**Kick-off: two-door wooden sideboard**

Dining-room customers buy our drawer chests and then ask for somewhere to keep plates and serving dishes. We need a free-standing wooden sideboard with two doors to stand in line with those chests. Plan on 300 a year.

**Fit with the chests**
- 850 mm high and 450 mm deep, as they are; no more than 900 mm wide.
- Their drawer joints are 3 mm lines, 490 and 630 mm above the floor. These lines must carry on across our front.
- Pale, open-grained wood to match.
- No handle may stand out beyond the front edge of the top; people walk past closely.

**Storage**
- Two levels behind each door, each taking stacks 220 mm high and dishes 320 mm from front to back.
- A 250 mm plate must pass each open door.
- Loads: 25 kg on the upper level, 30 kg on the lower, 40 kg on top. No level may sag more than 3 mm.

**Use**
- Doors open at least 95 degrees and stay shut by themselves.
- 100 mm clear underneath for cleaning.
- Heated rooms, 35 to 65 % relative humidity, for years, with nothing splitting or jamming.
- A 25 kg child hanging on the edge of an open door must not bring it over.
- Two people carry it upstairs: aim for 30 kg empty.

**Cost**
Works cost of 350 euros at most, with materials, bought parts and labour. At this volume there is no money for special tooling. Processes and suppliers are open.

---

**What the brief comes down to**

Three demands shape the case: wood that moves with the seasons, a child on an open door, and low mass. I allow three points of moisture either way. Ash moves about 0.27 % per point across the grain, so 0.8 % each way.

**1. A post-and-rail case with thin panels**

A box of solid 20 mm boards is the simple alternative. At this height and depth its sides and back weigh about 16 kg before any legs (1.64 m × 0.705 m × 20 mm × 700 kg/m³), against about 12 kg for posts, rails and 6 mm panels, and its sides change depth with the seasons. I use four 35 mm square posts that run on as legs, eight rails, and veneered plywood in grooves. The plywood hardly moves, braces the frame and costs less than solid panels.

The frame is ash because the chests are pale and open-grained. Pine is lighter but lacks that grain. The finish is an oak-toned lacquer.

**2. Width from the plate, not from the limit**

An open door and its stiffening batten stand in the way of a plate. At 110 degrees the batten reaches about 25 mm into the opening, so a 300 mm opening leaves 275 mm. Two openings, a 44 mm centre stile and the side structure make 790 mm, or 800 mm with the top's overhang. Using the full 900 mm would add over 2 kg in top, shelf and doors alone.

**3. An inner frame for the doors to shut on**

The doors must lie behind the front. A concealed hinge then has its plate screws 63 mm behind the post's front face, but the post is only 35 mm deep. A post deep enough for the 18 mm plate would measure 72 mm and make a heavy leg. Instead, a hinge stile 57.5 × 75 mm laps behind each front post. With the centre stile and four stop rails it forms a frame that the doors close against. Sideways, it stands 0.5 mm off the side rails and panels, so it cannot hold the case joints open.

**4. Doors that look like drawers**

Each door is one edge-glued ash slab, 330 × 570 × 22 mm. A framed door would need more joints, and a thin panel could not hold a finger recess. The slab is cut from a ready-glued panel and routed, which serves the cost aim.

- Two 3 mm grooves carry on the chests' lines. They run over the whole doors, and on over the hinge stiles and the front posts, which costs some routing.
- The grain runs across the door, as on a drawer front. The width stays steady, so 3 mm between the doors is enough. The height changes by up to 4.6 mm each way; there are 15 mm gaps above and below.
- Finger recesses on a line would replace it over the middle 323 mm of the front. So 85 mm below each line, clear of the batten screws, a recess 160 mm long, 22 mm high and 13 mm deep runs out at the free edge. Its lips are 6 mm thick, with a 6 mm undercut. The top edge is also bevelled behind for fingers.
- Six relief grooves in the back reduce cupping. They miss the recesses, where only 9 mm of wood is left.
- Two upright ash battens, 20 × 30 × 510 mm, keep the slab flat. One screw fixes each; four more run in slots with at least 4 mm of travel each way. The farthest moves 2 mm (246 mm × 0.8 %).

**5. Hinges that hold the doors shut**

Bought 110-degree sprung hinges replace a separate catch. The 35 mm cup leaves 9 mm of door in front of it. Two rubber buffers stop each door.

**6. Floor and shelf**

The floor is 12 mm veneered plywood. The lower side and back rails rise 18 mm behind their panels as ledges, and a ledger carries the front. Over the 320 mm clear span, 30 kg bends it about 0.2 mm (5FL³/384EI, 644 mm wide, E = 6,000 MPa).

The shelf is 20 mm solid ash and runs behind the centre stile. Two separate shelves would need a partition between them, which adds mass and joints. As a beam over 720 mm, the shelf sags 0.4 mm under 25 kg (E = 12,000 MPa). It is glued only by its front tongues. Its back corners slide in the posts, with 4.5 mm behind for swelling; it needs 2.7 mm.

**7. A solid top that can move**

The top is 25 mm ash, resting on all four upper rails. Four screws fix its front edge. Four more, 365 mm behind, pass through slots in a cleat with 6.5 mm of travel each way; they need 3 mm. Even as a beam resting only on the side rails, it sags 0.3 mm under 40 kg.

**8. The child on the door**

The edge of a door at 90 degrees is 302 mm in front of the feet: 25 kg × 9.81 × 0.302 m = 74 Nm. I estimate that the empty sideboard without ballast resists with about 55 Nm, so it would tip. Two steel bars, 80 × 25 × 320 mm and 5 kg each, are therefore screwed to the lower back rail, under the floor. They add 38 Nm (10 kg × 9.81 × 0.39 m), and 93 Nm holds the hanging child. Ballast fixed for good would defeat the mass aim, so two screws free each bar for the stairs; the bars must go back in before the doors are used. An owner may forget them, and 55 Nm does not hold the child. A warning label inside the doors, where it is seen with the bars out, is not in the model yet and must be added before release.

A child that bounces with twice its weight brings 148 Nm. Two webbing straps to the wall, screwed to the upper back rail 805 mm up, take the remaining 55 Nm with about 126 N together, even if they pull straight down (55 Nm / 0.437 m). An owner may leave the straps off, though, which is why the bars alone have to hold the hanging child.

**Making 300 a year**

- Posts, rails, stiles, ledger, cleat and battens: planed ash, sawn and routed, with screw holes drilled. Drilled mortise corners accept square tenons.
- Top, shelf and doors: ready-glued ash panels, cut and routed. Inside corners keep a cutter radius.
- Side and back panels: sawn plywood. Floor: routed plywood.
- Bought: four hinges, 70 screws, six washers, four buffers, four glides, two wall straps, two steel bars cut and drilled to order.

None of this needs a mould or a press tool.

**Glue-up, face down**

1. Join the stop rails to the centre stile, then add the hinge stiles.
2. Glue and screw on the front rails; screw on the ledger.
3. Stand floor and shelf in the hinge stiles' housings.
4. Add the left side, already glued up from two posts, two rails and a panel.
5. Add the back with its cleat, then the right side. Clamp and check the diagonals.
6. Screw on the top from below while the doorways are open.
7. Fit straps, glides, buffers and steel bars.
8. Fit hinges and battens to the doors, hang them and set the gaps.

**Check against the brief**

- Height 850, depth 450, width 800 mm: met as made; the top's depth varies by up to 3.6 mm each way with humidity.
- Lines at 490 and 630 mm: met as made, over posts, hinge stiles and doors. On the doors the upper one shifts by up to 1.2 mm with humidity, while on the posts and stiles it stays put. The stiles lie 25 mm behind the doors' faces, so whether each line still looks whole from above is to be checked.
- Pale, open-grained wood: met with ash; the lacquer tone is to be compared with a chest.
- Nothing beyond the top: met; the doors lie 15 mm behind its front edge.
- Stacks of 220 mm: met, 250 mm on both levels.
- Dishes of 320 mm: met, 355 mm on the shelf.
- Plate of 250 mm: met, 275 mm at full opening and 264 mm at 95 degrees.
- Opening angle: met, 110 degrees.
- Clearance underneath: met, 120 mm.
- Loads and 3 mm sag: met lengthwise by calculation; the shelf's bending across the grain and its creep are to be tested.
- Doors staying shut: to be tested.
- Humidity: the slots and gaps have room. The hinge cups, 350 mm apart, shift up to 1.4 mm each as the slab moves. Whether the hinges take that is to be tested.
- Child on the door: met free-standing by calculation, 93 Nm against 74, as long as the steel is in. A bouncing child needs the straps too. The hinges and wall fixings are to be tested.
- Mass: missed, 38 kg against 30, and 48 kg with the steel in. A timber near 500 kg/m³ would bring the 38 kg to about 29 kg, at the cost of the ash and of more steel. Would the buyer give up the ash for that?
- Works cost: not costed, so the 350 euros are not shown to be kept; materials, bought parts and labour must be priced before release. Plywood panels, one-piece doors and bought hinges serve it; the steel bars add to it.

Two more trade-offs: the shelf cannot be moved or taken out, and the 7 mm behind each recess lip takes a finger's pad, not the whole tip.

design.py (build123d, millimetres) builds the pieces and their assembly, and ends with product, the parts list, where each made piece names the folder of its shop programs. Its other words: bodies: what moves as one, the first standing still; joins: how the copies of a body hold; joints: a tree, each at 0 in the pose drawn; stops: copies that meet at the end of a range; order: each copy with the way it comes from, and how far; show: about six seconds of the product at work; carries: the load of its use; yearly: how many are made in a year; spec: the ratings, loads, sizes and flows of such a product.

FILE: design.py
"""Two-door sideboard: a post-and-rail case with an inner frame, on which two battened slab doors shut."""
from math import cos, radians, sin

from build123d import *


TIMBER = "ash"
# Top, shelf and doors are cut from ready-glued panels, whose boards are drawn as one solid

# Case
WIDTH, DEPTH, HEIGHT = 800, 450, 850
TOP_T, OVERHANG, POST, FOOT_CHAMFER = 25, 5, 35, 2.5
CORNER_R, EDGE_R, ARRIS_R = 3, 2, 1
LOWER_Z, LOWER_H, UPPER_H = 120, 65, 40
SHADOW_Z, SHADOW_W, SHADOW_DEEP = 143, 10, 5
GLIDE, GLIDE_T = 30, 4
GLIDE_SINK = 1  # its screw stays clear of the ground
CASE_X, CASE_Y, CASE_Z = WIDTH / 2 - OVERHANG, DEPTH / 2 - OVERHANG, HEIGHT - TOP_T
INNER_X, INNER_Y, UPPER_Z = CASE_X - POST, CASE_Y - POST, CASE_Z - UPPER_H

# Joints and panels
FIT, PLAY = 0.2, 0.5  # room in a glued joint, and between faces that slide or must not bear
RECESS = 9
PANEL_T, GROOVE_DEEP, PANEL_ROOM = 6, 8, 1
TENON_T, TENON_L, MITRE, SHOULDER = 10, 24, 8.5, 12  # the tenons meet in the post at a mitre
MORTISE_DEEP, DOGBONE_D, DOGBONE_IN = 25, 3, 1  # drilled corners square the mortises
GROOVE_W = PANEL_T + FIT
PANEL_Z = (LOWER_Z + LOWER_H - GROOVE_DEEP, UPPER_Z + GROOVE_DEEP)
LOWER = {"z": LOWER_Z, "h": LOWER_H, "tenon": (LOWER_Z + SHOULDER, PANEL_Z[0]), "shadow": SHADOW_Z}
UPPER = {"z": UPPER_Z, "h": UPPER_H, "tenon": (PANEL_Z[1], CASE_Z - SHOULDER), "shadow": CASE_Z - SHADOW_W}

# Inner frame, floor and shelf
OPENING_W, OPENING_H, INSIDE_DEPTH = 300, 250, 360
STILE_W, HINGE_STILE_D, FLOOR_Z, SHELF_T = 44, 75, 215, 20
STOP_H, STOP_TENON_H, STOP_TENON_L = 80, 50, 20
FLOOR_T, SHELF_SWELL, NOTCH_R = 12, 4.5, 5
TONGUE_L, HOUSING_R = 16, 2.5  # floor and shelf are housed in the hinge stiles and the back posts
LEDGER_L, LEDGER_T, LEDGER_H = 630, 20, 50
SIDE_X, BACK_Y = CASE_X - RECESS - PANEL_T, CASE_Y - RECESS - PANEL_T
FRAME_Y = BACK_Y - INSIDE_DEPTH
FRAME_T = INNER_Y + FRAME_Y
JAMB_X, STOP_X = STILE_W / 2 + OPENING_W, (STILE_W + OPENING_W) / 2
HINGE_STILE_W, STILE_MORTISE, HOUSING_DEEP = SIDE_X - PLAY - JAMB_X, STILE_W / 2, SIDE_X - INNER_X
LEDGE_Z, SHELF_Z = FLOOR_Z - FLOOR_T, FLOOR_Z + OPENING_H
MID_Z = SHELF_Z + SHELF_T / 2
STOP_OFF = MID_Z - FLOOR_Z + STOP_H / 2
STILE_L = 2 * STOP_OFF + STOP_H
LEDGER_Z = LEDGE_Z - LEDGER_H / 2
DECKS = [(LEDGE_Z, FLOOR_T, 0), (SHELF_Z, SHELF_T, EDGE_R)]  # underside, thickness, radius of the front edge
STILE_NOTCHES = [(LOWER_Z, LEDGE_Z), (UPPER_Z - PLAY, CASE_Z)]  # round the side rails

# Doors; places on a door count from its hinge edge and its lower edge
DOOR_W, DOOR_H, DOOR_T, DOOR_Z, BEVEL = 330, 570, 22, 200, 16
DOOR_GAP = 3  # between the shut doors
FIELD, LINE_W, LINE_DEEP = 140, 3, 3
PULL_L, PULL_H, PULL_DEEP, PULL_R, PULL_LIP, UNDERCUT = 160, 22, 13, 5, 6, 6
PULL_DROP = 85  # below the lines, where no batten screw or relief groove lies behind a finger pull
RELIEFS, RELIEF_PITCH, RELIEF_W, RELIEF_DEEP, RELIEF_END = 6, 85, 6, 5, 20
BATTEN_L, BATTEN_W, BATTEN_T, BATTEN_R, BATTEN_IN = 510, 20, 30, 10, 55
SLOT_PITCH, SLOT_RUN, HEAD_SLOT_W, HEAD_SLOT_DEEP, SCREW_DROP = 116, 17, 9, 5, 5
MIDDLE_SLOT = -14  # its screw fixes the batten, and passes between the finger pulls
BUFFER_D, BUFFER_T, BUFFER_X, BUFFER_IN = 7, 3, 35, 6
BATTEN_Z = MID_Z - DOOR_Z
LINE_Z = [DOOR_H - FIELD, DOOR_H - 2 * FIELD]
PULL_Z = [z - PULL_DROP for z in LINE_Z]
RELIEF_Z = [BATTEN_Z + (i - (RELIEFS - 1) / 2) * RELIEF_PITCH for i in range(RELIEFS)]
RELIEF_SPAN = (BATTEN_IN, DOOR_W - RELIEF_END - RELIEF_W / 2)  # they start under the hinge batten
SLOT_AT, FIXED_AT = [i * SLOT_PITCH for i in (-2, -1, 1, 2)], MIDDLE_SLOT - SCREW_DROP
# The screws sit low in their slots, but the one beside a relief groove is centred
SCREW_AT = sorted([FIXED_AT, *[z if z == -SLOT_PITCH else z - SCREW_DROP for z in SLOT_AT]])
BATTEN_AT = [BATTEN_IN, DOOR_W - BATTEN_IN]
BATTEN_SCREWS = [(s, BATTEN_Z + z) for s in BATTEN_AT for z in SCREW_AT]
LEFT, RIGHT = SIDES = (-1, 1)
OPEN = {LEFT: 97, RIGHT: 92}

# Concealed hinge: standard 35 mm cup with the 45 / 9.5 screw pattern, cross plate of the 28 / 32 system
CUP_D, CUP_DEEP, CUP_IN, CUP_PITCH, CUP_OFFSET, FLANGE_T = 35, 13, 21.5, 45, 9.5, 2
PLATE_BACK, PLATE_PITCH, PLATE_T, ARM_W, HINGE_END = 28, 32, 3, 14, 110
SWING, PIVOT_IN, PIVOT_DEEP, PIVOT_D, KNUCKLE_R, RIM = 110, 9, 10, 2, 2, 3
LINK_W = 12
PLATE_RUN = 4  # the plate's slotted holes set the door's height
HINGE_Z = [HINGE_END, DOOR_H - HINGE_END]
PIVOT_X, PIVOT_Y = DOOR_GAP / 2 + DOOR_W - PIVOT_IN, -INNER_Y - BUFFER_T - PIVOT_DEEP
CUP_SCREWS = [(CUP_IN + CUP_OFFSET, z + k * CUP_PITCH / 2) for z in HINGE_Z for k in SIDES]
PLATE_SCREW_Z = [DOOR_Z + z + k * PLATE_PITCH / 2 for z in HINGE_Z for k in SIDES]

# Screws
SCREW_D, PILOT_D, CLEAR_D, SLOT_W, PILOT_DEEP = 4, 2.8, 4.5, 5, 21
SMALL_D, SMALL_L, SMALL_PILOT_D, SHORT_PILOT = 3.5, 16, 2.5, 16
LEDGER_SCREW_L, FRAME_SCREW_L, BATTEN_SCREW_L, TOP_SCREW_L, SLOT_SCREW_L = 40, 50, 40, 60, 45
WASHER_BORE, WASHER_D, WASHER_T = 4.3, 15, 1.2
TOP_SCREW_PITCH, TOP_SCREW_IN = 200, 25  # two to each opening
FRAME_SCREW_PITCH, FRAME_SCREW_OFF = 120, 25  # from the middle of a stop rail
LEDGER_SCREW_PITCH, LEDGER_SCREW_Z = 200, 168
FRAME_SCREW_X, LEDGER_SCREW_X, TOP_SCREW_X = [[side * STOP_X + k * pitch / 2 for side in SIDES for k in SIDES]
                                              for pitch in (FRAME_SCREW_PITCH, LEDGER_SCREW_PITCH, TOP_SCREW_PITCH)]
FRAME_SCREW_Z = [MID_Z + k * (STOP_OFF + FRAME_SCREW_OFF) for k in SIDES]

# On the upper back rail: the top's slotted cleat inside, two anti-tip straps outside
CLEAT_L, CLEAT_W, CLEAT_H, TOP_SLOT_RUN = 630, 30, 24, 12
STRAP_L, STRAP_W, STRAP_T, STRAP_END, STRAP_Z, STRAP_SCREW_L = 200, 25, 1, 15, 805, 25
CLEAT_Y, CLEAT_Z, STRAP_X = INNER_Y - CLEAT_W / 2, CASE_Z - CLEAT_H / 2, [side * STOP_X for side in SIDES]
TOP_SCREWS = [(x, y) for y in (TOP_SCREW_IN - CASE_Y, CLEAT_Y) for x in TOP_SCREW_X]

# Ballast: two steel bars under the floor, on the inner face of the lower back rail
BAR_L, BAR_H, BAR_T, BAR_Z = 320, 80, 25, (LOWER_Z + LEDGE_Z) / 2

# Posts: the inner faces that take a panel, the one that takes floor and shelf, and the one opposite the drawer lines
POSTS = {
    "Front left post": {"grooved": "Y", "housed": "", "lined": "Y"},
    "Front right post": {"grooved": "X", "housed": "", "lined": "X"},
    "Back right post": {"grooved": "XY", "housed": "X"},
    "Back left post": {"grooved": "XY", "housed": "Y"},
}

# Rails: length between the shoulders, level, panel groove, pilot holes in the inner face
RAILS = {
    "Lower front rail": (2 * INNER_X, LOWER, False, [(x, FRAME_SCREW_Z[0]) for x in FRAME_SCREW_X]),
    "Upper front rail": (2 * INNER_X, UPPER, False, [(x, FRAME_SCREW_Z[1]) for x in FRAME_SCREW_X]),
    "Lower back rail": (2 * INNER_X, LOWER, True, [(x, BAR_Z) for x in LEDGER_SCREW_X]),
    "Upper back rail": (2 * INNER_X, UPPER, True, [(x, CLEAT_Z) for x in FRAME_SCREW_X]),
    "Lower side rail": (2 * INNER_Y, LOWER, True, []),
    "Upper side rail": (2 * INNER_Y, UPPER, True, []),
}

STANDING = (Align.CENTER, Align.CENTER, Align.MIN)
ON_EDGE = (Align.CENTER, Align.MIN, Align.MIN)


def facing(way, *points):
    """Places on a face that looks the given way."""
    return [Plane(origin=point, z_dir=way).location for point in points]


def dogbones(tenon_h):
    """The holes in the corners of a mortise, across and along it."""
    return [(i * (TENON_T / 2 - DOGBONE_IN), j * ((tenon_h + FIT) / 2 - DOGBONE_IN)) for j in SIDES for i in SIDES]


def mortise(tenon_h):
    """Its square ends set the height of the rail."""
    with BuildSketch() as outline:
        Rectangle(TENON_T, tenon_h + FIT)
        with Locations(dogbones(tenon_h)):
            Circle(DOGBONE_D / 2)
    return outline.sketch


def make_top():
    """Panel of edge-glued boards, grain along its length."""
    with BuildPart() as top:
        with BuildSketch():
            RectangleRounded(WIDTH, DEPTH, CORNER_R)
        extrude(amount=TOP_T)
        fillet(top.edges().filter_by(Plane.XY), EDGE_R)
        with Locations(facing((0, 0, -1), *TOP_SCREWS)):
            Hole(PILOT_D / 2, PILOT_DEEP)
    return top.part


def make_post(grooved, housed, lined=""):
    """Post and leg in one, about its axis; +X and +Y are its inner faces."""
    with BuildPart() as post:
        with Locations((0, 0, GLIDE_T)):
            Box(POST, POST, CASE_Z - GLIDE_T, align=STANDING)
        chamfer(post.edges().group_by(Axis.Z)[0], FOOT_CHAMFER)
        with BuildSketch():
            RectangleRounded(POST, POST, CORNER_R)
        extrude(amount=CASE_Z, mode=Mode.INTERSECT)
        with BuildSketch(*[Plane.XY.offset(level["shadow"]) for level in (LOWER, UPPER)]):
            Rectangle(POST, POST)
            with Locations((SHADOW_DEEP, SHADOW_DEEP)):
                Rectangle(POST, POST, mode=Mode.SUBTRACT)
        extrude(amount=SHADOW_W, mode=Mode.SUBTRACT)
        for name, face, inward in (("X", Plane.YZ, 1), ("Y", Plane.YZ.rotated((0, 0, 90)), -1)):
            face = face.offset(POST / 2)
            with BuildSketch(face):  # mortises
                for low, high in (LOWER["tenon"], UPPER["tenon"]):
                    with Locations((inward * (RECESS + (TENON_T - POST) / 2), (low + high) / 2)):
                        add(mortise(high - low))
            extrude(amount=-MORTISE_DEEP, mode=Mode.SUBTRACT)
            if name in grooved:
                with BuildSketch(face), Locations((inward * (RECESS + (GROOVE_W - POST) / 2), sum(PANEL_Z) / 2)):
                    SlotCenterToCenter(PANEL_Z[1] - PANEL_Z[0], GROOVE_W, rotation=90)
                extrude(amount=-GROOVE_DEEP, mode=Mode.SUBTRACT)
            if name in lined:  # the drawer lines run on over the front
                with BuildSketch(face.offset(-POST)), Locations([(0, DOOR_Z + z) for z in LINE_Z]):
                    Rectangle(POST, LINE_W)
                extrude(amount=LINE_DEEP, mode=Mode.SUBTRACT)
            if name in housed:  # the shelf slides in its housing as it swells and shrinks
                with BuildSketch(face):
                    for z, thickness, _ in DECKS:
                        with Locations((inward * POST / 2, z)):
                            RectangleRounded(2 * (BACK_Y - INNER_Y + HOUSING_R), thickness + PLAY, HOUSING_R,
                                             align=(Align.CENTER, Align.MIN))
                extrude(amount=-HOUSING_DEEP, mode=Mode.SUBTRACT)
        with Locations(facing((0, 0, -1), (0, 0, GLIDE_T))):
            Hole(SMALL_PILOT_D / 2, SHORT_PILOT)
    return post.part


def ledge(level, grooved):
    """How far a lower rail rises behind its panel to carry the floor."""
    return LEDGE_Z - LOWER_Z - LOWER_H if grooved and level is LOWER else 0


def make_rail(length, level, grooved, pilots):
    """Rail along X, with its outer face at y = 0 and its lower edge at z = 0."""
    base, (low, high), rise = level["z"], level["tenon"], ledge(level, grooved)
    with BuildPart() as rail:
        with Locations((0, RECESS + FIT / 2, low - base)):
            Box(length + 2 * TENON_L, TENON_T - FIT, high - low, align=ON_EDGE)
        chamfer(rail.edges().filter_by(Axis.Z).group_by(Axis.Y)[-1], MITRE)
        with BuildSketch(Plane.YZ) as profile:
            RectangleRounded(POST, level["h"] + rise, ARRIS_R, align=Align.MIN)
            if rise:
                with Locations((0, level["h"])):
                    Rectangle(RECESS + GROOVE_W, rise, align=Align.MIN, mode=Mode.SUBTRACT)
                fillet(profile.vertices().group_by(Axis.X)[0].sort_by(Axis.Y)[-1], ARRIS_R)
        extrude(amount=length / 2, both=True)
        with Locations((0, 0, level["shadow"] - base)):
            Box(length, SHADOW_DEEP, SHADOW_W, align=ON_EDGE, mode=Mode.SUBTRACT)
        if grooved:
            with Locations((0, RECESS, high - base if level is LOWER else 0)):
                Box(length, GROOVE_W, GROOVE_DEEP, align=ON_EDGE, mode=Mode.SUBTRACT)
        for x, z in pilots:
            with Locations(facing((0, 1, 0), (x, POST, z - base))):
                Hole(PILOT_D / 2, PILOT_DEEP)
    return rail.part


def make_upper_front_rail():
    """Its countersunk screws fix the front edge of the top."""
    with BuildPart() as rail:
        add(make_rail(*RAILS["Upper front rail"]))
        with Locations(facing((0, 0, -1), *[(x, TOP_SCREW_IN) for x in TOP_SCREW_X])):
            CounterSinkHole(CLEAR_D / 2, SCREW_D, counter_sink_angle=90)
    return rail.part


def make_upper_back_rail():
    """Its outer face takes the screws of the wall straps."""
    with BuildPart() as rail:
        add(make_rail(*RAILS["Upper back rail"]))
        with Locations(facing((0, -1, 0), *[(x, 0, STRAP_Z - UPPER_Z) for x in STRAP_X])):
            Hole(PILOT_D / 2, STRAP_SCREW_L)
    return rail.part


def make_top_cleat():
    """Its slots let the top swell and shrink, and lie far enough from the back panel for a driver."""
    with BuildPart() as cleat:
        with BuildSketch(Plane.YZ):
            RectangleRounded(CLEAT_W, CLEAT_H, ARRIS_R)
        extrude(amount=CLEAT_L / 2, both=True)
        with BuildSketch(), Locations([(x, 0) for x in TOP_SCREW_X]):
            SlotCenterToCenter(TOP_SLOT_RUN, SLOT_W, rotation=90)
        extrude(amount=CLEAT_H / 2, both=True, mode=Mode.SUBTRACT)
        with Locations(facing((0, -1, 0), *[(x, -CLEAT_W / 2) for x in FRAME_SCREW_X])):
            CounterSinkHole(CLEAR_D / 2, SCREW_D, counter_sink_angle=90)
    return cleat.part


def make_panel(span):
    """Veneered plywood for a side or the back; it stands in the lower rail's groove."""
    with BuildPart() as panel:
        Box(span + 2 * (GROOVE_DEEP - PANEL_ROOM), PANEL_T, PANEL_Z[1] - PANEL_Z[0] - PANEL_ROOM, align=ON_EDGE)
    return panel.part


def stop_rail_holes(lower):
    """Where the frame screws pass through a stop rail, and where the ledger's screws enter it."""
    clear = [(k * FRAME_SCREW_PITCH / 2, FRAME_T / 2, -FRAME_SCREW_OFF if lower else FRAME_SCREW_OFF) for k in SIDES]
    pilots = [(k * LEDGER_SCREW_PITCH / 2, FRAME_T / 2, LEDGER_SCREW_Z - MID_Z + STOP_OFF) for k in SIDES if lower]
    return clear, pilots


def make_stop_rail(lower):
    """Rail of the inner frame, about its middle; the lower ones carry the front ledger."""
    with BuildPart() as rail:
        with BuildSketch(Plane.YZ):
            RectangleRounded(FRAME_T, STOP_H, ARRIS_R)
        extrude(amount=OPENING_W / 2, both=True)
        Box(OPENING_W + 2 * STOP_TENON_L, TENON_T - FIT, STOP_TENON_H)
        clear, pilots = stop_rail_holes(lower)
        with Locations(facing((0, 1, 0), *clear)):
            CounterSinkHole(CLEAR_D / 2, SCREW_D, counter_sink_angle=90)
        if pilots:
            with Locations(facing((0, 1, 0), *pilots)):
                Hole(PILOT_D / 2, PILOT_DEEP)
    return rail.part


def make_centre_stile():
    with BuildPart() as stile:
        with BuildSketch():
            RectangleRounded(STILE_W, FRAME_T, ARRIS_R)
        extrude(amount=STILE_L / 2, both=True)
        with BuildSketch(Plane.YZ), GridLocations(0, 2 * STOP_OFF, 1, 2):  # through mortises
            add(mortise(STOP_TENON_H))
        extrude(amount=STILE_MORTISE, both=True, mode=Mode.SUBTRACT)
    return stile.part


def make_hinge_stile(side):
    """It laps behind the front post, out to the side panel. Its origin is halfway up the front edge of the hinge face."""
    with BuildPart() as stile:
        with BuildSketch(), Locations((side * HINGE_STILE_W / 2, HINGE_STILE_D / 2)):
            RectangleRounded(HINGE_STILE_W, HINGE_STILE_D, EDGE_R)
        extrude(amount=STILE_L / 2, both=True)
        with BuildSketch(Plane.YZ), Locations([(FRAME_T / 2, k * STOP_OFF) for k in SIDES]):  # mortises
            add(mortise(STOP_TENON_H))
        extrude(amount=side * STILE_MORTISE, mode=Mode.SUBTRACT)
        with BuildSketch(Plane.YZ):  # housings for floor and shelf, open to the back
            for z, thickness, edge_r in DECKS:
                with Locations((FRAME_T + edge_r - HOUSING_R, z - MID_Z)):
                    RectangleRounded(HINGE_STILE_D, thickness + FIT, HOUSING_R, align=Align.MIN)
        extrude(amount=side * HOUSING_DEEP, mode=Mode.SUBTRACT)
        with BuildSketch(Plane.YZ.offset(side * HINGE_STILE_W)):
            for low, high in STILE_NOTCHES:
                with Locations((0, low - MID_Z)):
                    Rectangle(HINGE_STILE_D, high - low, align=Align.MIN)
        extrude(amount=-side * HOUSING_DEEP, mode=Mode.SUBTRACT)
        with BuildSketch(Plane.XZ), Locations([(side * HINGE_STILE_W / 2, DOOR_Z + z - MID_Z) for z in LINE_Z]):
            Rectangle(HINGE_STILE_W, LINE_W)  # the drawer lines run on beside the doors
        extrude(amount=-LINE_DEEP, mode=Mode.SUBTRACT)
        with Locations(facing((-side, 0, 0), *[(0, PLATE_BACK, z - MID_Z) for z in PLATE_SCREW_Z])):
            Hole(SMALL_PILOT_D / 2, SHORT_PILOT)
    return stile.part


def make_ledger():  # a strip under the front edge of the floor
    with BuildPart() as ledger:
        Box(LEDGER_L, LEDGER_T, LEDGER_H)
        with Locations(facing((0, 1, 0), *[(x, LEDGER_T / 2, LEDGER_SCREW_Z - LEDGER_Z) for x in LEDGER_SCREW_X])):
            CounterSinkHole(CLEAR_D / 2, SCREW_D, counter_sink_angle=90)
    return ledger.part


def deck(thickness, behind):
    """Floor or shelf: notched round the hinge stiles, with a tongue into each."""
    tongue_x, stile_y = JAMB_X + TONGUE_L, HINGE_STILE_D - INNER_Y + PLAY
    right = [(tongue_x, FRAME_Y), (tongue_x, stile_y), (SIDE_X - PLAY, stile_y), (SIDE_X - PLAY, BACK_Y - behind)]
    with BuildPart() as board:
        with BuildSketch() as plan:
            Polygon(*right, *[(-x, y) for x, y in reversed(right)], align=None)
            fillet(plan.vertices().group_by(Axis.Y)[1].sort_by(Axis.X)[1:3], NOTCH_R)
        extrude(amount=thickness)
    return board.part


def make_floor():
    """Veneered plywood."""
    return deck(FLOOR_T, PLAY)


def make_shelf():
    """Panel of edge-glued boards, glued by its tongues only, with room to swell at the back."""
    with BuildPart() as shelf:
        add(deck(SHELF_T, SHELF_SWELL))
        fillet(shelf.edges().filter_by(Axis.X).group_by(Axis.Y)[0], EDGE_R)
    return shelf.part

def make_door(side):
    """Slab of edge-glued boards, grain across; its origin is the lower back corner of the hinge edge."""
    back, front = Plane.XZ, Plane.XZ.offset(DOOR_T)
    with BuildPart() as door:
        with BuildSketch(), Locations((-side * DOOR_W / 2, -DOOR_T / 2)):
            RectangleRounded(DOOR_W, DOOR_T, CORNER_R)
        extrude(amount=DOOR_H)
        with BuildSketch(Plane.YZ):  # finger bevel behind the top edge
            Polygon((0, DOOR_H - BEVEL), (0, DOOR_H), (-BEVEL, DOOR_H), align=None)
        extrude(amount=DOOR_W, both=True, mode=Mode.SUBTRACT)
        with BuildSketch(front), Locations([(-side * DOOR_W / 2, z) for z in LINE_Z]):  # false drawer lines
            Rectangle(DOOR_W, LINE_W)
        extrude(amount=-LINE_DEEP, mode=Mode.SUBTRACT)
        for lip, more in ((0, 0), (PULL_LIP, UNDERCUT)):  # finger pulls: the mouth, then the undercut
            with BuildSketch(front.offset(-lip)), Locations([(-side * DOOR_W, z) for z in PULL_Z]):
                RectangleRounded(2 * (PULL_L + more), PULL_H + 2 * more, PULL_R + more)
            extrude(amount=lip - PULL_DEEP, mode=Mode.SUBTRACT)
        with BuildSketch(back), Locations([(-side * sum(RELIEF_SPAN) / 2, z) for z in RELIEF_Z]):  # against cupping
            SlotCenterToCenter(RELIEF_SPAN[1] - RELIEF_SPAN[0], RELIEF_W)
        extrude(amount=RELIEF_DEEP, mode=Mode.SUBTRACT)
        for places, d, deep in (([(CUP_IN, z) for z in HINGE_Z], CUP_D, CUP_DEEP),
                                (CUP_SCREWS, SMALL_PILOT_D, SHORT_PILOT), (BATTEN_SCREWS, PILOT_D, SHORT_PILOT)):
            with Locations(facing((0, 1, 0), *[(-side * s, 0, z) for s, z in places])):
                Hole(d / 2, deep)
    return door.part


def make_batten():
    """Lying on the face that meets the door, +X upward. It is fixed in the middle; the slab slides under the rest."""
    with BuildPart() as batten:
        Box(BATTEN_L, BATTEN_W, BATTEN_T, align=STANDING)
        fillet(batten.edges().filter_by(Axis.Y).group_by(Axis.Z)[-1], BATTEN_R)
        with BuildSketch(Plane.YZ), Locations((0, BATTEN_T / 2)):
            RectangleRounded(BATTEN_W, BATTEN_T, EDGE_R)
        extrude(amount=BATTEN_L / 2, both=True, mode=Mode.INTERSECT)
        for places, width, deep in (([*SLOT_AT, MIDDLE_SLOT], HEAD_SLOT_W, HEAD_SLOT_DEEP), (SLOT_AT, SLOT_W, BATTEN_T)):
            with BuildSketch(Plane.XY.offset(BATTEN_T)), Locations([(x, 0) for x in places]):
                SlotCenterToCenter(SLOT_RUN, width)
            extrude(amount=-deep, mode=Mode.SUBTRACT)
        with Locations((FIXED_AT, 0)):
            Hole(CLEAR_D / 2)
    return batten.part

def make_hinge_cup():
    """Moving part of the bought hinge, about its pivot, as on the shut right door."""
    face = Plane(origin=(PIVOT_IN - CUP_IN, PIVOT_DEEP, 0), x_dir=(-1, 0, 0), z_dir=(0, 1, 0))
    flange_w, flange_l, well_l, play = 18, 60, 30, 0.3
    with BuildPart() as cup:
        with BuildSketch(face):
            Circle((CUP_D - FIT) / 2)
        extrude(amount=FIT - CUP_DEEP)
        with BuildSketch(face), Locations((CUP_OFFSET, 0)):
            SlotOverall(flange_l, flange_w, rotation=90)
        extrude(amount=FLANGE_T)
        with Locations((RIM, -KNUCKLE_R - play)):
            Box(well_l, CUP_D, LINK_W + play, align=(Align.MAX, Align.MIN, Align.CENTER), mode=Mode.SUBTRACT)
        with Locations((-RIM, -KNUCKLE_R - play)):
            Box(well_l - 2 * RIM, CUP_D, ARM_W + 2 * play, align=(Align.MAX, Align.MIN, Align.CENTER), mode=Mode.SUBTRACT)
        Cylinder(PIVOT_D / 2, ARM_W)
        with Locations(face.offset(FLANGE_T)), Locations([(CUP_OFFSET, k * CUP_PITCH / 2) for k in SIDES]):
            CounterSinkHole(SCREW_D / 2, SMALL_D, FLANGE_T, 90)
    return cup.part


def make_hinge_arm():
    """Fixed part of the bought hinge: link, cranked arm and cross plate. The cup's rim stops on the link."""
    face = Plane(origin=(JAMB_X - PIVOT_X, PLATE_BACK - INNER_Y - PIVOT_Y, 0), x_dir=(0, 1, 0), z_dir=(-1, 0, 0))
    stop = RIM * sin(radians(SWING)) + PIVOT_DEEP * cos(radians(SWING))
    length, crown, throat, belly, knee = 62, -21, -14, -9, 16
    wing_w, wing_l, saddle_l, saddle_back = 18, 52, 46, 7
    with BuildPart() as arm:
        with BuildSketch() as side:
            Polygon((throat, -KNUCKLE_R), (throat, PIVOT_DEEP), (belly, knee), (belly, length),
                    (crown, length), (crown, -KNUCKLE_R), align=None)
            fillet(side.vertices().group_by(Axis.X)[0], KNUCKLE_R)
        extrude(amount=ARM_W / 2, both=True)
        with BuildSketch():
            Polygon((throat, -KNUCKLE_R), (0, -KNUCKLE_R), (0, stop), (throat, stop), align=None)
            Circle(KNUCKLE_R)
            Circle(PIVOT_D / 2 + 0.03, mode=Mode.SUBTRACT)
        extrude(amount=LINK_W / 2, both=True)
        with BuildSketch(face):
            RectangleRounded(wing_w, wing_l, wing_w / 3)
        extrude(amount=PLATE_T)
        with BuildSketch(face), Locations((saddle_back, 0)):
            Rectangle(saddle_l, LINK_W)
        extrude(amount=-belly)
        with BuildSketch(Plane.YZ.offset(crown)), Locations((knee + PIVOT_DEEP, 0), (length - PIVOT_DEEP, 0)):
            Circle(SMALL_D)  # heads of the side and depth adjusters
            Rectangle(1, SCREW_D, mode=Mode.SUBTRACT)
            Rectangle(SCREW_D, 1, mode=Mode.SUBTRACT)
        extrude(amount=-1)
        for width, deep, taper in ((2 * SMALL_D, SMALL_D / 2, 45), (SCREW_D, PLATE_T, 0)):
            with BuildSketch(face.offset(PLATE_T)), GridLocations(0, PLATE_PITCH, 1, 2):
                SlotCenterToCenter(PLATE_RUN, width, rotation=90)
            extrude(amount=-deep, taper=taper, mode=Mode.SUBTRACT)
    return arm.part


def make_screw(d, length, pan=False):
    """Countersunk or pan-head wood screw with a cross recess."""
    r, crown = d / 2, 0.7 * d if pan else 0
    head = [(r, 0), (d, 0), (d, crown / 2), (0.7 * d, crown)] if pan else [(r, -r), (d, 0)]
    with BuildPart() as screw:
        with BuildSketch(Plane.XZ):
            Polygon((0, -length), (0.15, -length), (r, 1.2 * d - length), *head, (0, crown), align=None)
        revolve(axis=Axis.Z)
        with BuildSketch(Plane.XY.offset(crown)):
            Rectangle(d, d / 4)
            Rectangle(d / 4, d)
        extrude(amount=-d / 3, mode=Mode.SUBTRACT)
    return screw.part


def make_glide():
    with BuildPart() as glide:
        with BuildSketch():
            RectangleRounded(GLIDE, GLIDE, CORNER_R)
        extrude(amount=GLIDE_T)
        fillet(glide.edges().group_by(Axis.Z)[0], 1)
        with Locations(facing((0, 0, -1), (0, 0, GLIDE_SINK))):
            CounterSinkHole(SCREW_D / 2, SMALL_D, GLIDE_T, 90)
    return glide.part


def make_buffer():
    with BuildPart() as buffer:
        with BuildSketch():
            Circle(BUFFER_D / 2)
        extrude(amount=-BUFFER_T)
        fillet(buffer.edges().sort_by(Axis.Z)[0], 1)
    return buffer.part


def make_washer():
    with BuildPart() as washer:
        Cylinder(WASHER_D / 2, WASHER_T, align=STANDING)
        Hole(WASHER_BORE / 2)
    return washer.part


def make_wall_strap():
    """It hangs from its upper hole as delivered; the owner screws the other end to the wall."""
    pitch = STRAP_L - 2 * STRAP_END
    with BuildPart() as strap:
        with BuildSketch(), Locations((0, pitch / 2)):
            Rectangle(STRAP_W, STRAP_L)
            with GridLocations(0, pitch, 1, 2):
                Circle(CLEAR_D / 2, mode=Mode.SUBTRACT)
        extrude(amount=STRAP_T)
    return strap.part


def make_ballast_bar():
    """Flat steel, cut and drilled; two screws free it for the stairs."""
    with BuildPart() as bar:
        Box(BAR_L, BAR_T, BAR_H)
        with Locations(facing((0, -1, 0), *[(k * LEDGER_SCREW_PITCH / 2, -BAR_T / 2, 0) for k in SIDES])):
            Hole(CLEAR_D / 2)
    return bar.part


def on_door(side, s=0, z=0, off=0):
    """A place on the back of an open door: s from the hinge edge, z from the lower edge, off above the face."""
    swung = Pos(side * PIVOT_X, PIVOT_Y, DOOR_Z) * Rot(Z=side * OPEN[side])
    return swung * Pos(side * (PIVOT_IN - s), PIVOT_DEEP + off, z)


def copies(name, last, first=1):
    return [f"{name}-{i}" for i in range(first, last + 1)]


if __name__ == "__main__":
    FRONT, BACK = [Rot(Z=turn) * Pos(0, -CASE_Y) for turn in (0, 180)]
    ENDS = [Rot(Z=90 * side) * Pos(0, -CASE_X) for side in SIDES]
    CORNERS = [Pos(i * (CASE_X - POST / 2), j * (CASE_Y - POST / 2)) * Rot(Z=90 * n)
               for n, (i, j) in enumerate([(-1, -1), (1, -1), (1, 1), (-1, 1)])]
    HAND, BEHIND = {LEFT: Rot(Y=180), RIGHT: Rot()}, Rot(X=-90)
    SLOTS = [Pos(x, CLEAT_Y, CASE_Z - CLEAT_H) * Rot(X=180) for x in TOP_SCREW_X]
    STRAPS = [Pos(x, CASE_Y, STRAP_Z) * BEHIND for x in STRAP_X]
    post = {name: make_post(**faces) for name, faces in POSTS.items()}
    rail = {name: make_rail(*sizes) for name, sizes in RAILS.items()}
    lower_stop, upper_stop, side_panel = make_stop_rail(True), make_stop_rail(False), make_panel(2 * INNER_Y)
    strap, batten, cup, arm = make_wall_strap(), make_batten(), make_hinge_cup(), make_hinge_arm()
    glide, buffer, washer, small_screw = make_glide(), make_buffer(), make_washer(), make_screw(SMALL_D, SMALL_L)
    ballast_bar = make_ballast_bar()
    ledger_screw, frame_screw, top_screw = [make_screw(SCREW_D, n) for n in (LEDGER_SCREW_L, FRAME_SCREW_L, TOP_SCREW_L)]
    batten_screw, slot_screw, strap_screw = [make_screw(SCREW_D, n, pan=True)
                                             for n in (BATTEN_SCREW_L, SLOT_SCREW_L, STRAP_SCREW_L)]
    assembly = Compound(children=[
        Pos(Z=CASE_Z) * make_top(),  # Top-1
        CORNERS[0] * post["Front left post"],  # Front left post-1
        CORNERS[1] * post["Front right post"],  # Front right post-1
        CORNERS[2] * post["Back right post"],  # Back right post-1
        CORNERS[3] * post["Back left post"],  # Back left post-1
        FRONT * Pos(Z=LOWER_Z) * rail["Lower front rail"],  # Lower front rail-1
        FRONT * Pos(Z=UPPER_Z) * make_upper_front_rail(),  # Upper front rail-1
        BACK * Pos(Z=LOWER_Z) * rail["Lower back rail"],  # Lower back rail-1
        BACK * Pos(Z=UPPER_Z) * make_upper_back_rail(),  # Upper back rail-1
        *[end * Pos(Z=LOWER_Z) * rail["Lower side rail"] for end in ENDS],  # Lower side rail
        *[end * Pos(Z=UPPER_Z) * rail["Upper side rail"] for end in ENDS],  # Upper side rail
        *[end * Pos(0, RECESS, PANEL_Z[0]) * side_panel for end in ENDS],  # Side panel
        BACK * Pos(0, RECESS, PANEL_Z[0]) * make_panel(2 * INNER_X),  # Back panel-1
        Pos(0, FRAME_Y - FRAME_T / 2, MID_Z) * make_centre_stile(),  # Centre stile-1
        Pos(-JAMB_X, -INNER_Y, MID_Z) * make_hinge_stile(LEFT),  # Left hinge stile-1
        Pos(JAMB_X, -INNER_Y, MID_Z) * make_hinge_stile(RIGHT),  # Right hinge stile-1
        *[Pos(side * STOP_X, FRAME_Y - FRAME_T / 2, MID_Z - STOP_OFF) * lower_stop for side in SIDES],  # Lower stop rail
        *[Pos(side * STOP_X, FRAME_Y - FRAME_T / 2, MID_Z + STOP_OFF) * upper_stop for side in SIDES],  # Upper stop rail
        Pos(0, FRAME_Y + LEDGER_T / 2, LEDGER_Z) * make_ledger(),  # Ledger-1
        Pos(0, CLEAT_Y, CLEAT_Z) * make_top_cleat(),  # Top cleat-1
        Pos(Z=LEDGE_Z) * make_floor(),  # Floor-1
        Pos(Z=SHELF_Z) * make_shelf(),  # Shelf-1
        on_door(LEFT) * make_door(LEFT),  # Left door-1
        on_door(RIGHT) * make_door(RIGHT),  # Right door-1
        *[on_door(side, s, BATTEN_Z) * BEHIND * Rot(Z=-90) * batten for side in SIDES for s in BATTEN_AT],  # Batten
        *[on_door(side, PIVOT_IN, z, -PIVOT_DEEP) * HAND[side] * cup for side in SIDES for z in HINGE_Z],  # Hinge cup
        *[Pos(side * PIVOT_X, PIVOT_Y, DOOR_Z + z) * HAND[side] * arm for side in SIDES for z in HINGE_Z],  # Hinge arm
        *[on_door(side, s, z, BATTEN_T - HEAD_SLOT_DEEP) * BEHIND * batten_screw
          for side in SIDES for s, z in BATTEN_SCREWS],  # Batten screw
        *[on_door(side, s, z, FLANGE_T) * BEHIND * small_screw for side in SIDES for s, z in CUP_SCREWS],  # Cup screw
        *[Pos(side * (JAMB_X - PLATE_T), PLATE_BACK - INNER_Y, z) * Rot(Y=-90 * side) * small_screw
          for side in SIDES for z in PLATE_SCREW_Z],  # Plate screw
        *[Pos(x, FRAME_Y, z) * BEHIND * frame_screw for z in FRAME_SCREW_Z for x in FRAME_SCREW_X],  # Frame screw
        *[Pos(x, FRAME_Y + LEDGER_T, LEDGER_SCREW_Z) * BEHIND * ledger_screw for x in LEDGER_SCREW_X],  # Ledger screw
        *[Pos(x, INNER_Y - CLEAT_W, CLEAT_Z) * Rot(X=90) * frame_screw for x in FRAME_SCREW_X],  # Cleat screw
        *[Pos(x, y, UPPER_Z) * Rot(X=180) * top_screw for x, y in TOP_SCREWS if y < 0],  # Front top screw
        *[at * washer for at in SLOTS + [eye * Pos(Z=STRAP_T) for eye in STRAPS]],  # Washer
        *[at * Pos(Z=WASHER_T) * slot_screw for at in SLOTS],  # Back top screw
        *[at * strap for at in STRAPS],  # Wall strap
        *[at * Pos(Z=STRAP_T + WASHER_T) * strap_screw for at in STRAPS],  # Strap screw
        *[Pos(side * STOP_X, INNER_Y - BAR_T / 2, BAR_Z) * ballast_bar for side in SIDES],  # Ballast bar
        *[Pos(x, INNER_Y - BAR_T, BAR_Z) * Rot(X=90) * slot_screw for x in LEDGER_SCREW_X],  # Bar screw
        *[Pos(side * BUFFER_X, -INNER_Y, MID_Z + k * (MID_Z - FLOOR_Z + BUFFER_IN)) * BEHIND * buffer
          for side in SIDES for k in SIDES],  # Buffer
        *[at * glide for at in CORNERS],  # Glide
        *[at * Pos(Z=GLIDE_SINK) * Rot(X=180) * small_screw for at in CORNERS],  # Glide screw
    ])


def put(names, way, travel):
    return {"put": [names] if isinstance(names, str) else names, "from": way, "travel": travel}


bodies, joins, joints, stops, side_group, door_steps = {"case": []}, [], [], [], {}, []
for n, (side, hand) in enumerate(zip(SIDES, ("left", "right")), 1):
    front_post, back_post, stile = f"Front {hand} post-1", f"Back {hand} post-1", f"{hand.title()} hinge stile-1"
    lower, upper, panel = f"Lower side rail-{n}", f"Upper side rail-{n}", f"Side panel-{n}"
    door, slab = f"{hand} door", f"{hand.title()} door-1"
    battens, cups, arms, buffers, cup_screws, plate_screws, batten_screws = [
        copies(name, n * count, (n - 1) * count + 1) for name, count in
        (("Batten", 2), ("Hinge cup", 2), ("Hinge arm", 2), ("Buffer", 2),
         ("Cup screw", 4), ("Plate screw", 4), ("Batten screw", len(BATTEN_SCREWS)))]
    behind = [-side * sin(radians(OPEN[side])), cos(radians(OPEN[side])), 0]

    joins += [[a, b, "glue"] for a in (lower, upper) for b in (front_post, back_post, panel)]
    joins += [[panel, front_post, "glue"], [panel, back_post, "glue"], ["Back panel-1", back_post, "glue"],
              [stile, front_post, "glue"], [stile, lower, "glue"], ["Shelf-1", stile, "glue"]]
    joins += [["Floor-1", b, "glue"] for b in (stile, lower, back_post)]
    for level, pad in zip(("Lower", "Upper"), buffers):
        joins += [[f"{level} front rail-1", front_post, "glue"], [f"{level} back rail-1", back_post, "glue"],
                  [f"{level} front rail-1", stile, "glue"]]
        joins += [[a, f"{level} stop rail-{n}", "glue"] for a in (stile, "Centre stile-1", f"{level} front rail-1", pad)]

    bodies[door] = [slab, *battens, *cups, *cup_screws, *batten_screws]
    joints.append({"name": door, "type": "hinge", "on": "case", "moves": door,
                   "at": [side * PIVOT_X, PIVOT_Y, DOOR_Z + HINGE_END], "axis": [0, 0, side],
                   "range": [-OPEN[side], SWING - OPEN[side]],
                   "holds_by": [cups[0], arms[0]]})  # the hinges' springs hold it shut; further open it swings freely
    stops += [{"joint": door, "at": -OPEN[side], "between": [slab, buffers[0]]},
              {"joint": door, "at": SWING - OPEN[side], "between": [cups[0], arms[0]]}]  # the links' own stop

    side_group[side] = {"group": f"{hand} side", "steps": [
        {"put": [lower]}, put(panel, [0, 0, 1], 40), put(upper, [0, 0, 1], 40),
        put(back_post, [0, 1, 0], 40), put(front_post, [0, -1, 0], 40)]}
    door_steps += [
        {"group": door, "steps": [
            {"put": [slab]}, *[put([a, b], behind, 40) for a, b in zip(cups, arms)],
            put(cup_screws, behind, 30), put(battens, behind, 40), put(batten_screws, behind, 60)]},
        put(f"@{door}", [0, -1, 0], 150), {"put": plate_screws, "path": [[-side * 100, 0, 0], [0, -450, 0]]}]

HINGE = {"bought": "concealed hinge 110 deg, 35 mm cup, half overlay, with closing spring and 28 / 32 cross plate",
         "material": "steel DC01", "finish": "nickel"}


def wooden(name, material=TIMBER):
    return {"folder": name.lower().replace(" ", "_"), "material": material, "finish": "oak"}  # no oak, but oak-toned lacquer


def pan_screw(length):
    return {"bought": f"pan head wood screw {SCREW_D} x {length}", "material": "steel", "finish": "blackened steel",
            "threads": [{"male": True, "d": SCREW_D, "pitch": -1.8, "from": [0, 0, 0], "to": [0, 0, -length]}]}


product = {
    "name": "Two-door sideboard",
    "yearly": 300,
    "pieces": {
        **{name: wooden(name) for name in (
            "Top", *POSTS, *RAILS, "Centre stile", "Left hinge stile", "Right hinge stile", "Lower stop rail",
            "Upper stop rail", "Ledger", "Top cleat", "Shelf", "Left door", "Right door", "Batten")},
        **{name: wooden(name, "plywood") for name in ("Side panel", "Back panel", "Floor")},
        "Hinge cup": {**HINGE, "grams": 25},
        "Hinge arm": {**HINGE, "grams": 55},
        "Batten screw": pan_screw(BATTEN_SCREW_L),
        "Back top screw": pan_screw(SLOT_SCREW_L),
        "Strap screw": pan_screw(STRAP_SCREW_L),
        "Bar screw": pan_screw(SLOT_SCREW_L),
        "Ballast bar": {"bought": f"flat steel bar {BAR_H} x {BAR_T} x {BAR_L}, drilled, deburred and zinc-plated",
                        "material": "steel", "finish": "zinc steel"},
        "Front top screw": {"bought": f"WOOD {SCREW_D}x{TOP_SCREW_L}"},
        **{name: {"bought": f"WOOD {SMALL_D}x{SMALL_L}"} for name in ("Cup screw", "Plate screw", "Glide screw")},
        **{name: {"bought": f"WOOD {SCREW_D}x{FRAME_SCREW_L}"} for name in ("Frame screw", "Cleat screw")},
        "Ledger screw": {"bought": f"WOOD {SCREW_D}x{LEDGER_SCREW_L}"},
        "Washer": {"bought": f"mudguard washer {WASHER_BORE} x {WASHER_D} x {WASHER_T}", "material": "steel",
                   "finish": "zinc steel"},
        "Wall strap": {"bought": f"furniture anti-tip strap, nylon webbing {STRAP_W} x {STRAP_L}", "material": "fabric",
                       "finish": "black fabric"},
        "Buffer": {"bought": f"FOOT {BUFFER_D}x{BUFFER_T}", "finish": "grey rubber"},
        "Glide": {"bought": f"screw-on furniture glide {GLIDE} x {GLIDE}", "material": "HDPE", "finish": "black plastic"},
    },
    "bodies": bodies,
    "joins": [*joins, ["Floor-1", "Ledger-1", "glue"],
              *[[a, "Lower back rail-1", "glue"] for a in ("Back panel-1", "Floor-1")],
              *[[a, "Upper back rail-1", "glue"] for a in ("Back panel-1", "Top cleat-1")]],
    "joints": joints,
    "stops": stops,

    "order": [  # the case is glued up face down, with floor and shelf standing in the hinge stiles' housings
        {"put": ["Centre stile-1"]},
        put(["Lower stop rail-1", "Upper stop rail-1"], [-1, 0, 0], 40), put("Left hinge stile-1", [-1, 0, 0], 40),
        put(["Lower stop rail-2", "Upper stop rail-2"], [1, 0, 0], 40), put("Right hinge stile-1", [1, 0, 0], 40),
        put(["Lower front rail-1", "Upper front rail-1"], [0, -1, 0], 40), put(copies("Frame screw", 8), [0, 1, 0], 70),
        put("Ledger-1", [0, 1, 0], 70), put(copies("Ledger screw", 4), [0, 1, 0], 60),
        put("Floor-1", [0, 1, 0], 70), put("Shelf-1", [0, 1, 0], 70),
        side_group[LEFT], put("@left side", [-1, 0, 0], 60),
        {"group": "back", "steps": [
            {"put": ["Upper back rail-1"]}, put("Top cleat-1", [0, -1, 0], 40), put(copies("Cleat screw", 4), [0, -1, 0], 70),
            put("Back panel-1", [0, 0, -1], 40), put("Lower back rail-1", [0, 0, -1], 40)]},
        {"put": ["@back"], "path": [[30, 0, 0], [0, 100, 0]]},
        side_group[RIGHT], put("@right side", [1, 0, 0], 60),
        put("Top-1", [0, 0, 1], 40),
        *[{"put": copies(name, 4), "path": [[0, 0, -150], [0, -500, 0]]}
          for name in ("Front top screw", "Washer", "Back top screw")],
        *[put(names, [0, 1, 0], 40) for names in (copies("Wall strap", 2), copies("Washer", 6, 5), copies("Strap screw", 2))],
        put(copies("Glide", 4), [0, 0, -1], 20), put(copies("Glide screw", 4), [0, 0, -1], 30),
        put(copies("Buffer", 4), [0, -1, 0], 50),
        {"put": copies("Ballast bar", 2), "path": [[0, -20, 0], [0, 0, -200]]},
        {"put": copies("Bar screw", 4), "path": [[0, -70, 0], [0, 0, -200]]},
        *door_steps,
    ],
    "show": [{"move": {"left door": -OPEN[LEFT]}, "seconds": 1.5}, {"move": {"right door": -OPEN[RIGHT]}, "seconds": 1.5},
             {"move": {"left door": SWING - OPEN[LEFT], "right door": SWING - OPEN[RIGHT]}, "seconds": 2},
             {"move": {"left door": 0, "right door": 0}, "seconds": 1}],
    "carries": [{"on": ["Shelf-1"], "newtons": 250}, {"on": ["Floor-1"], "newtons": 300}, {"on": ["Top-1"], "newtons": 400}],
    "spec": {"size": [WIDTH, None, HEIGHT], "grams": 48000},  # with the ballast bars in
}
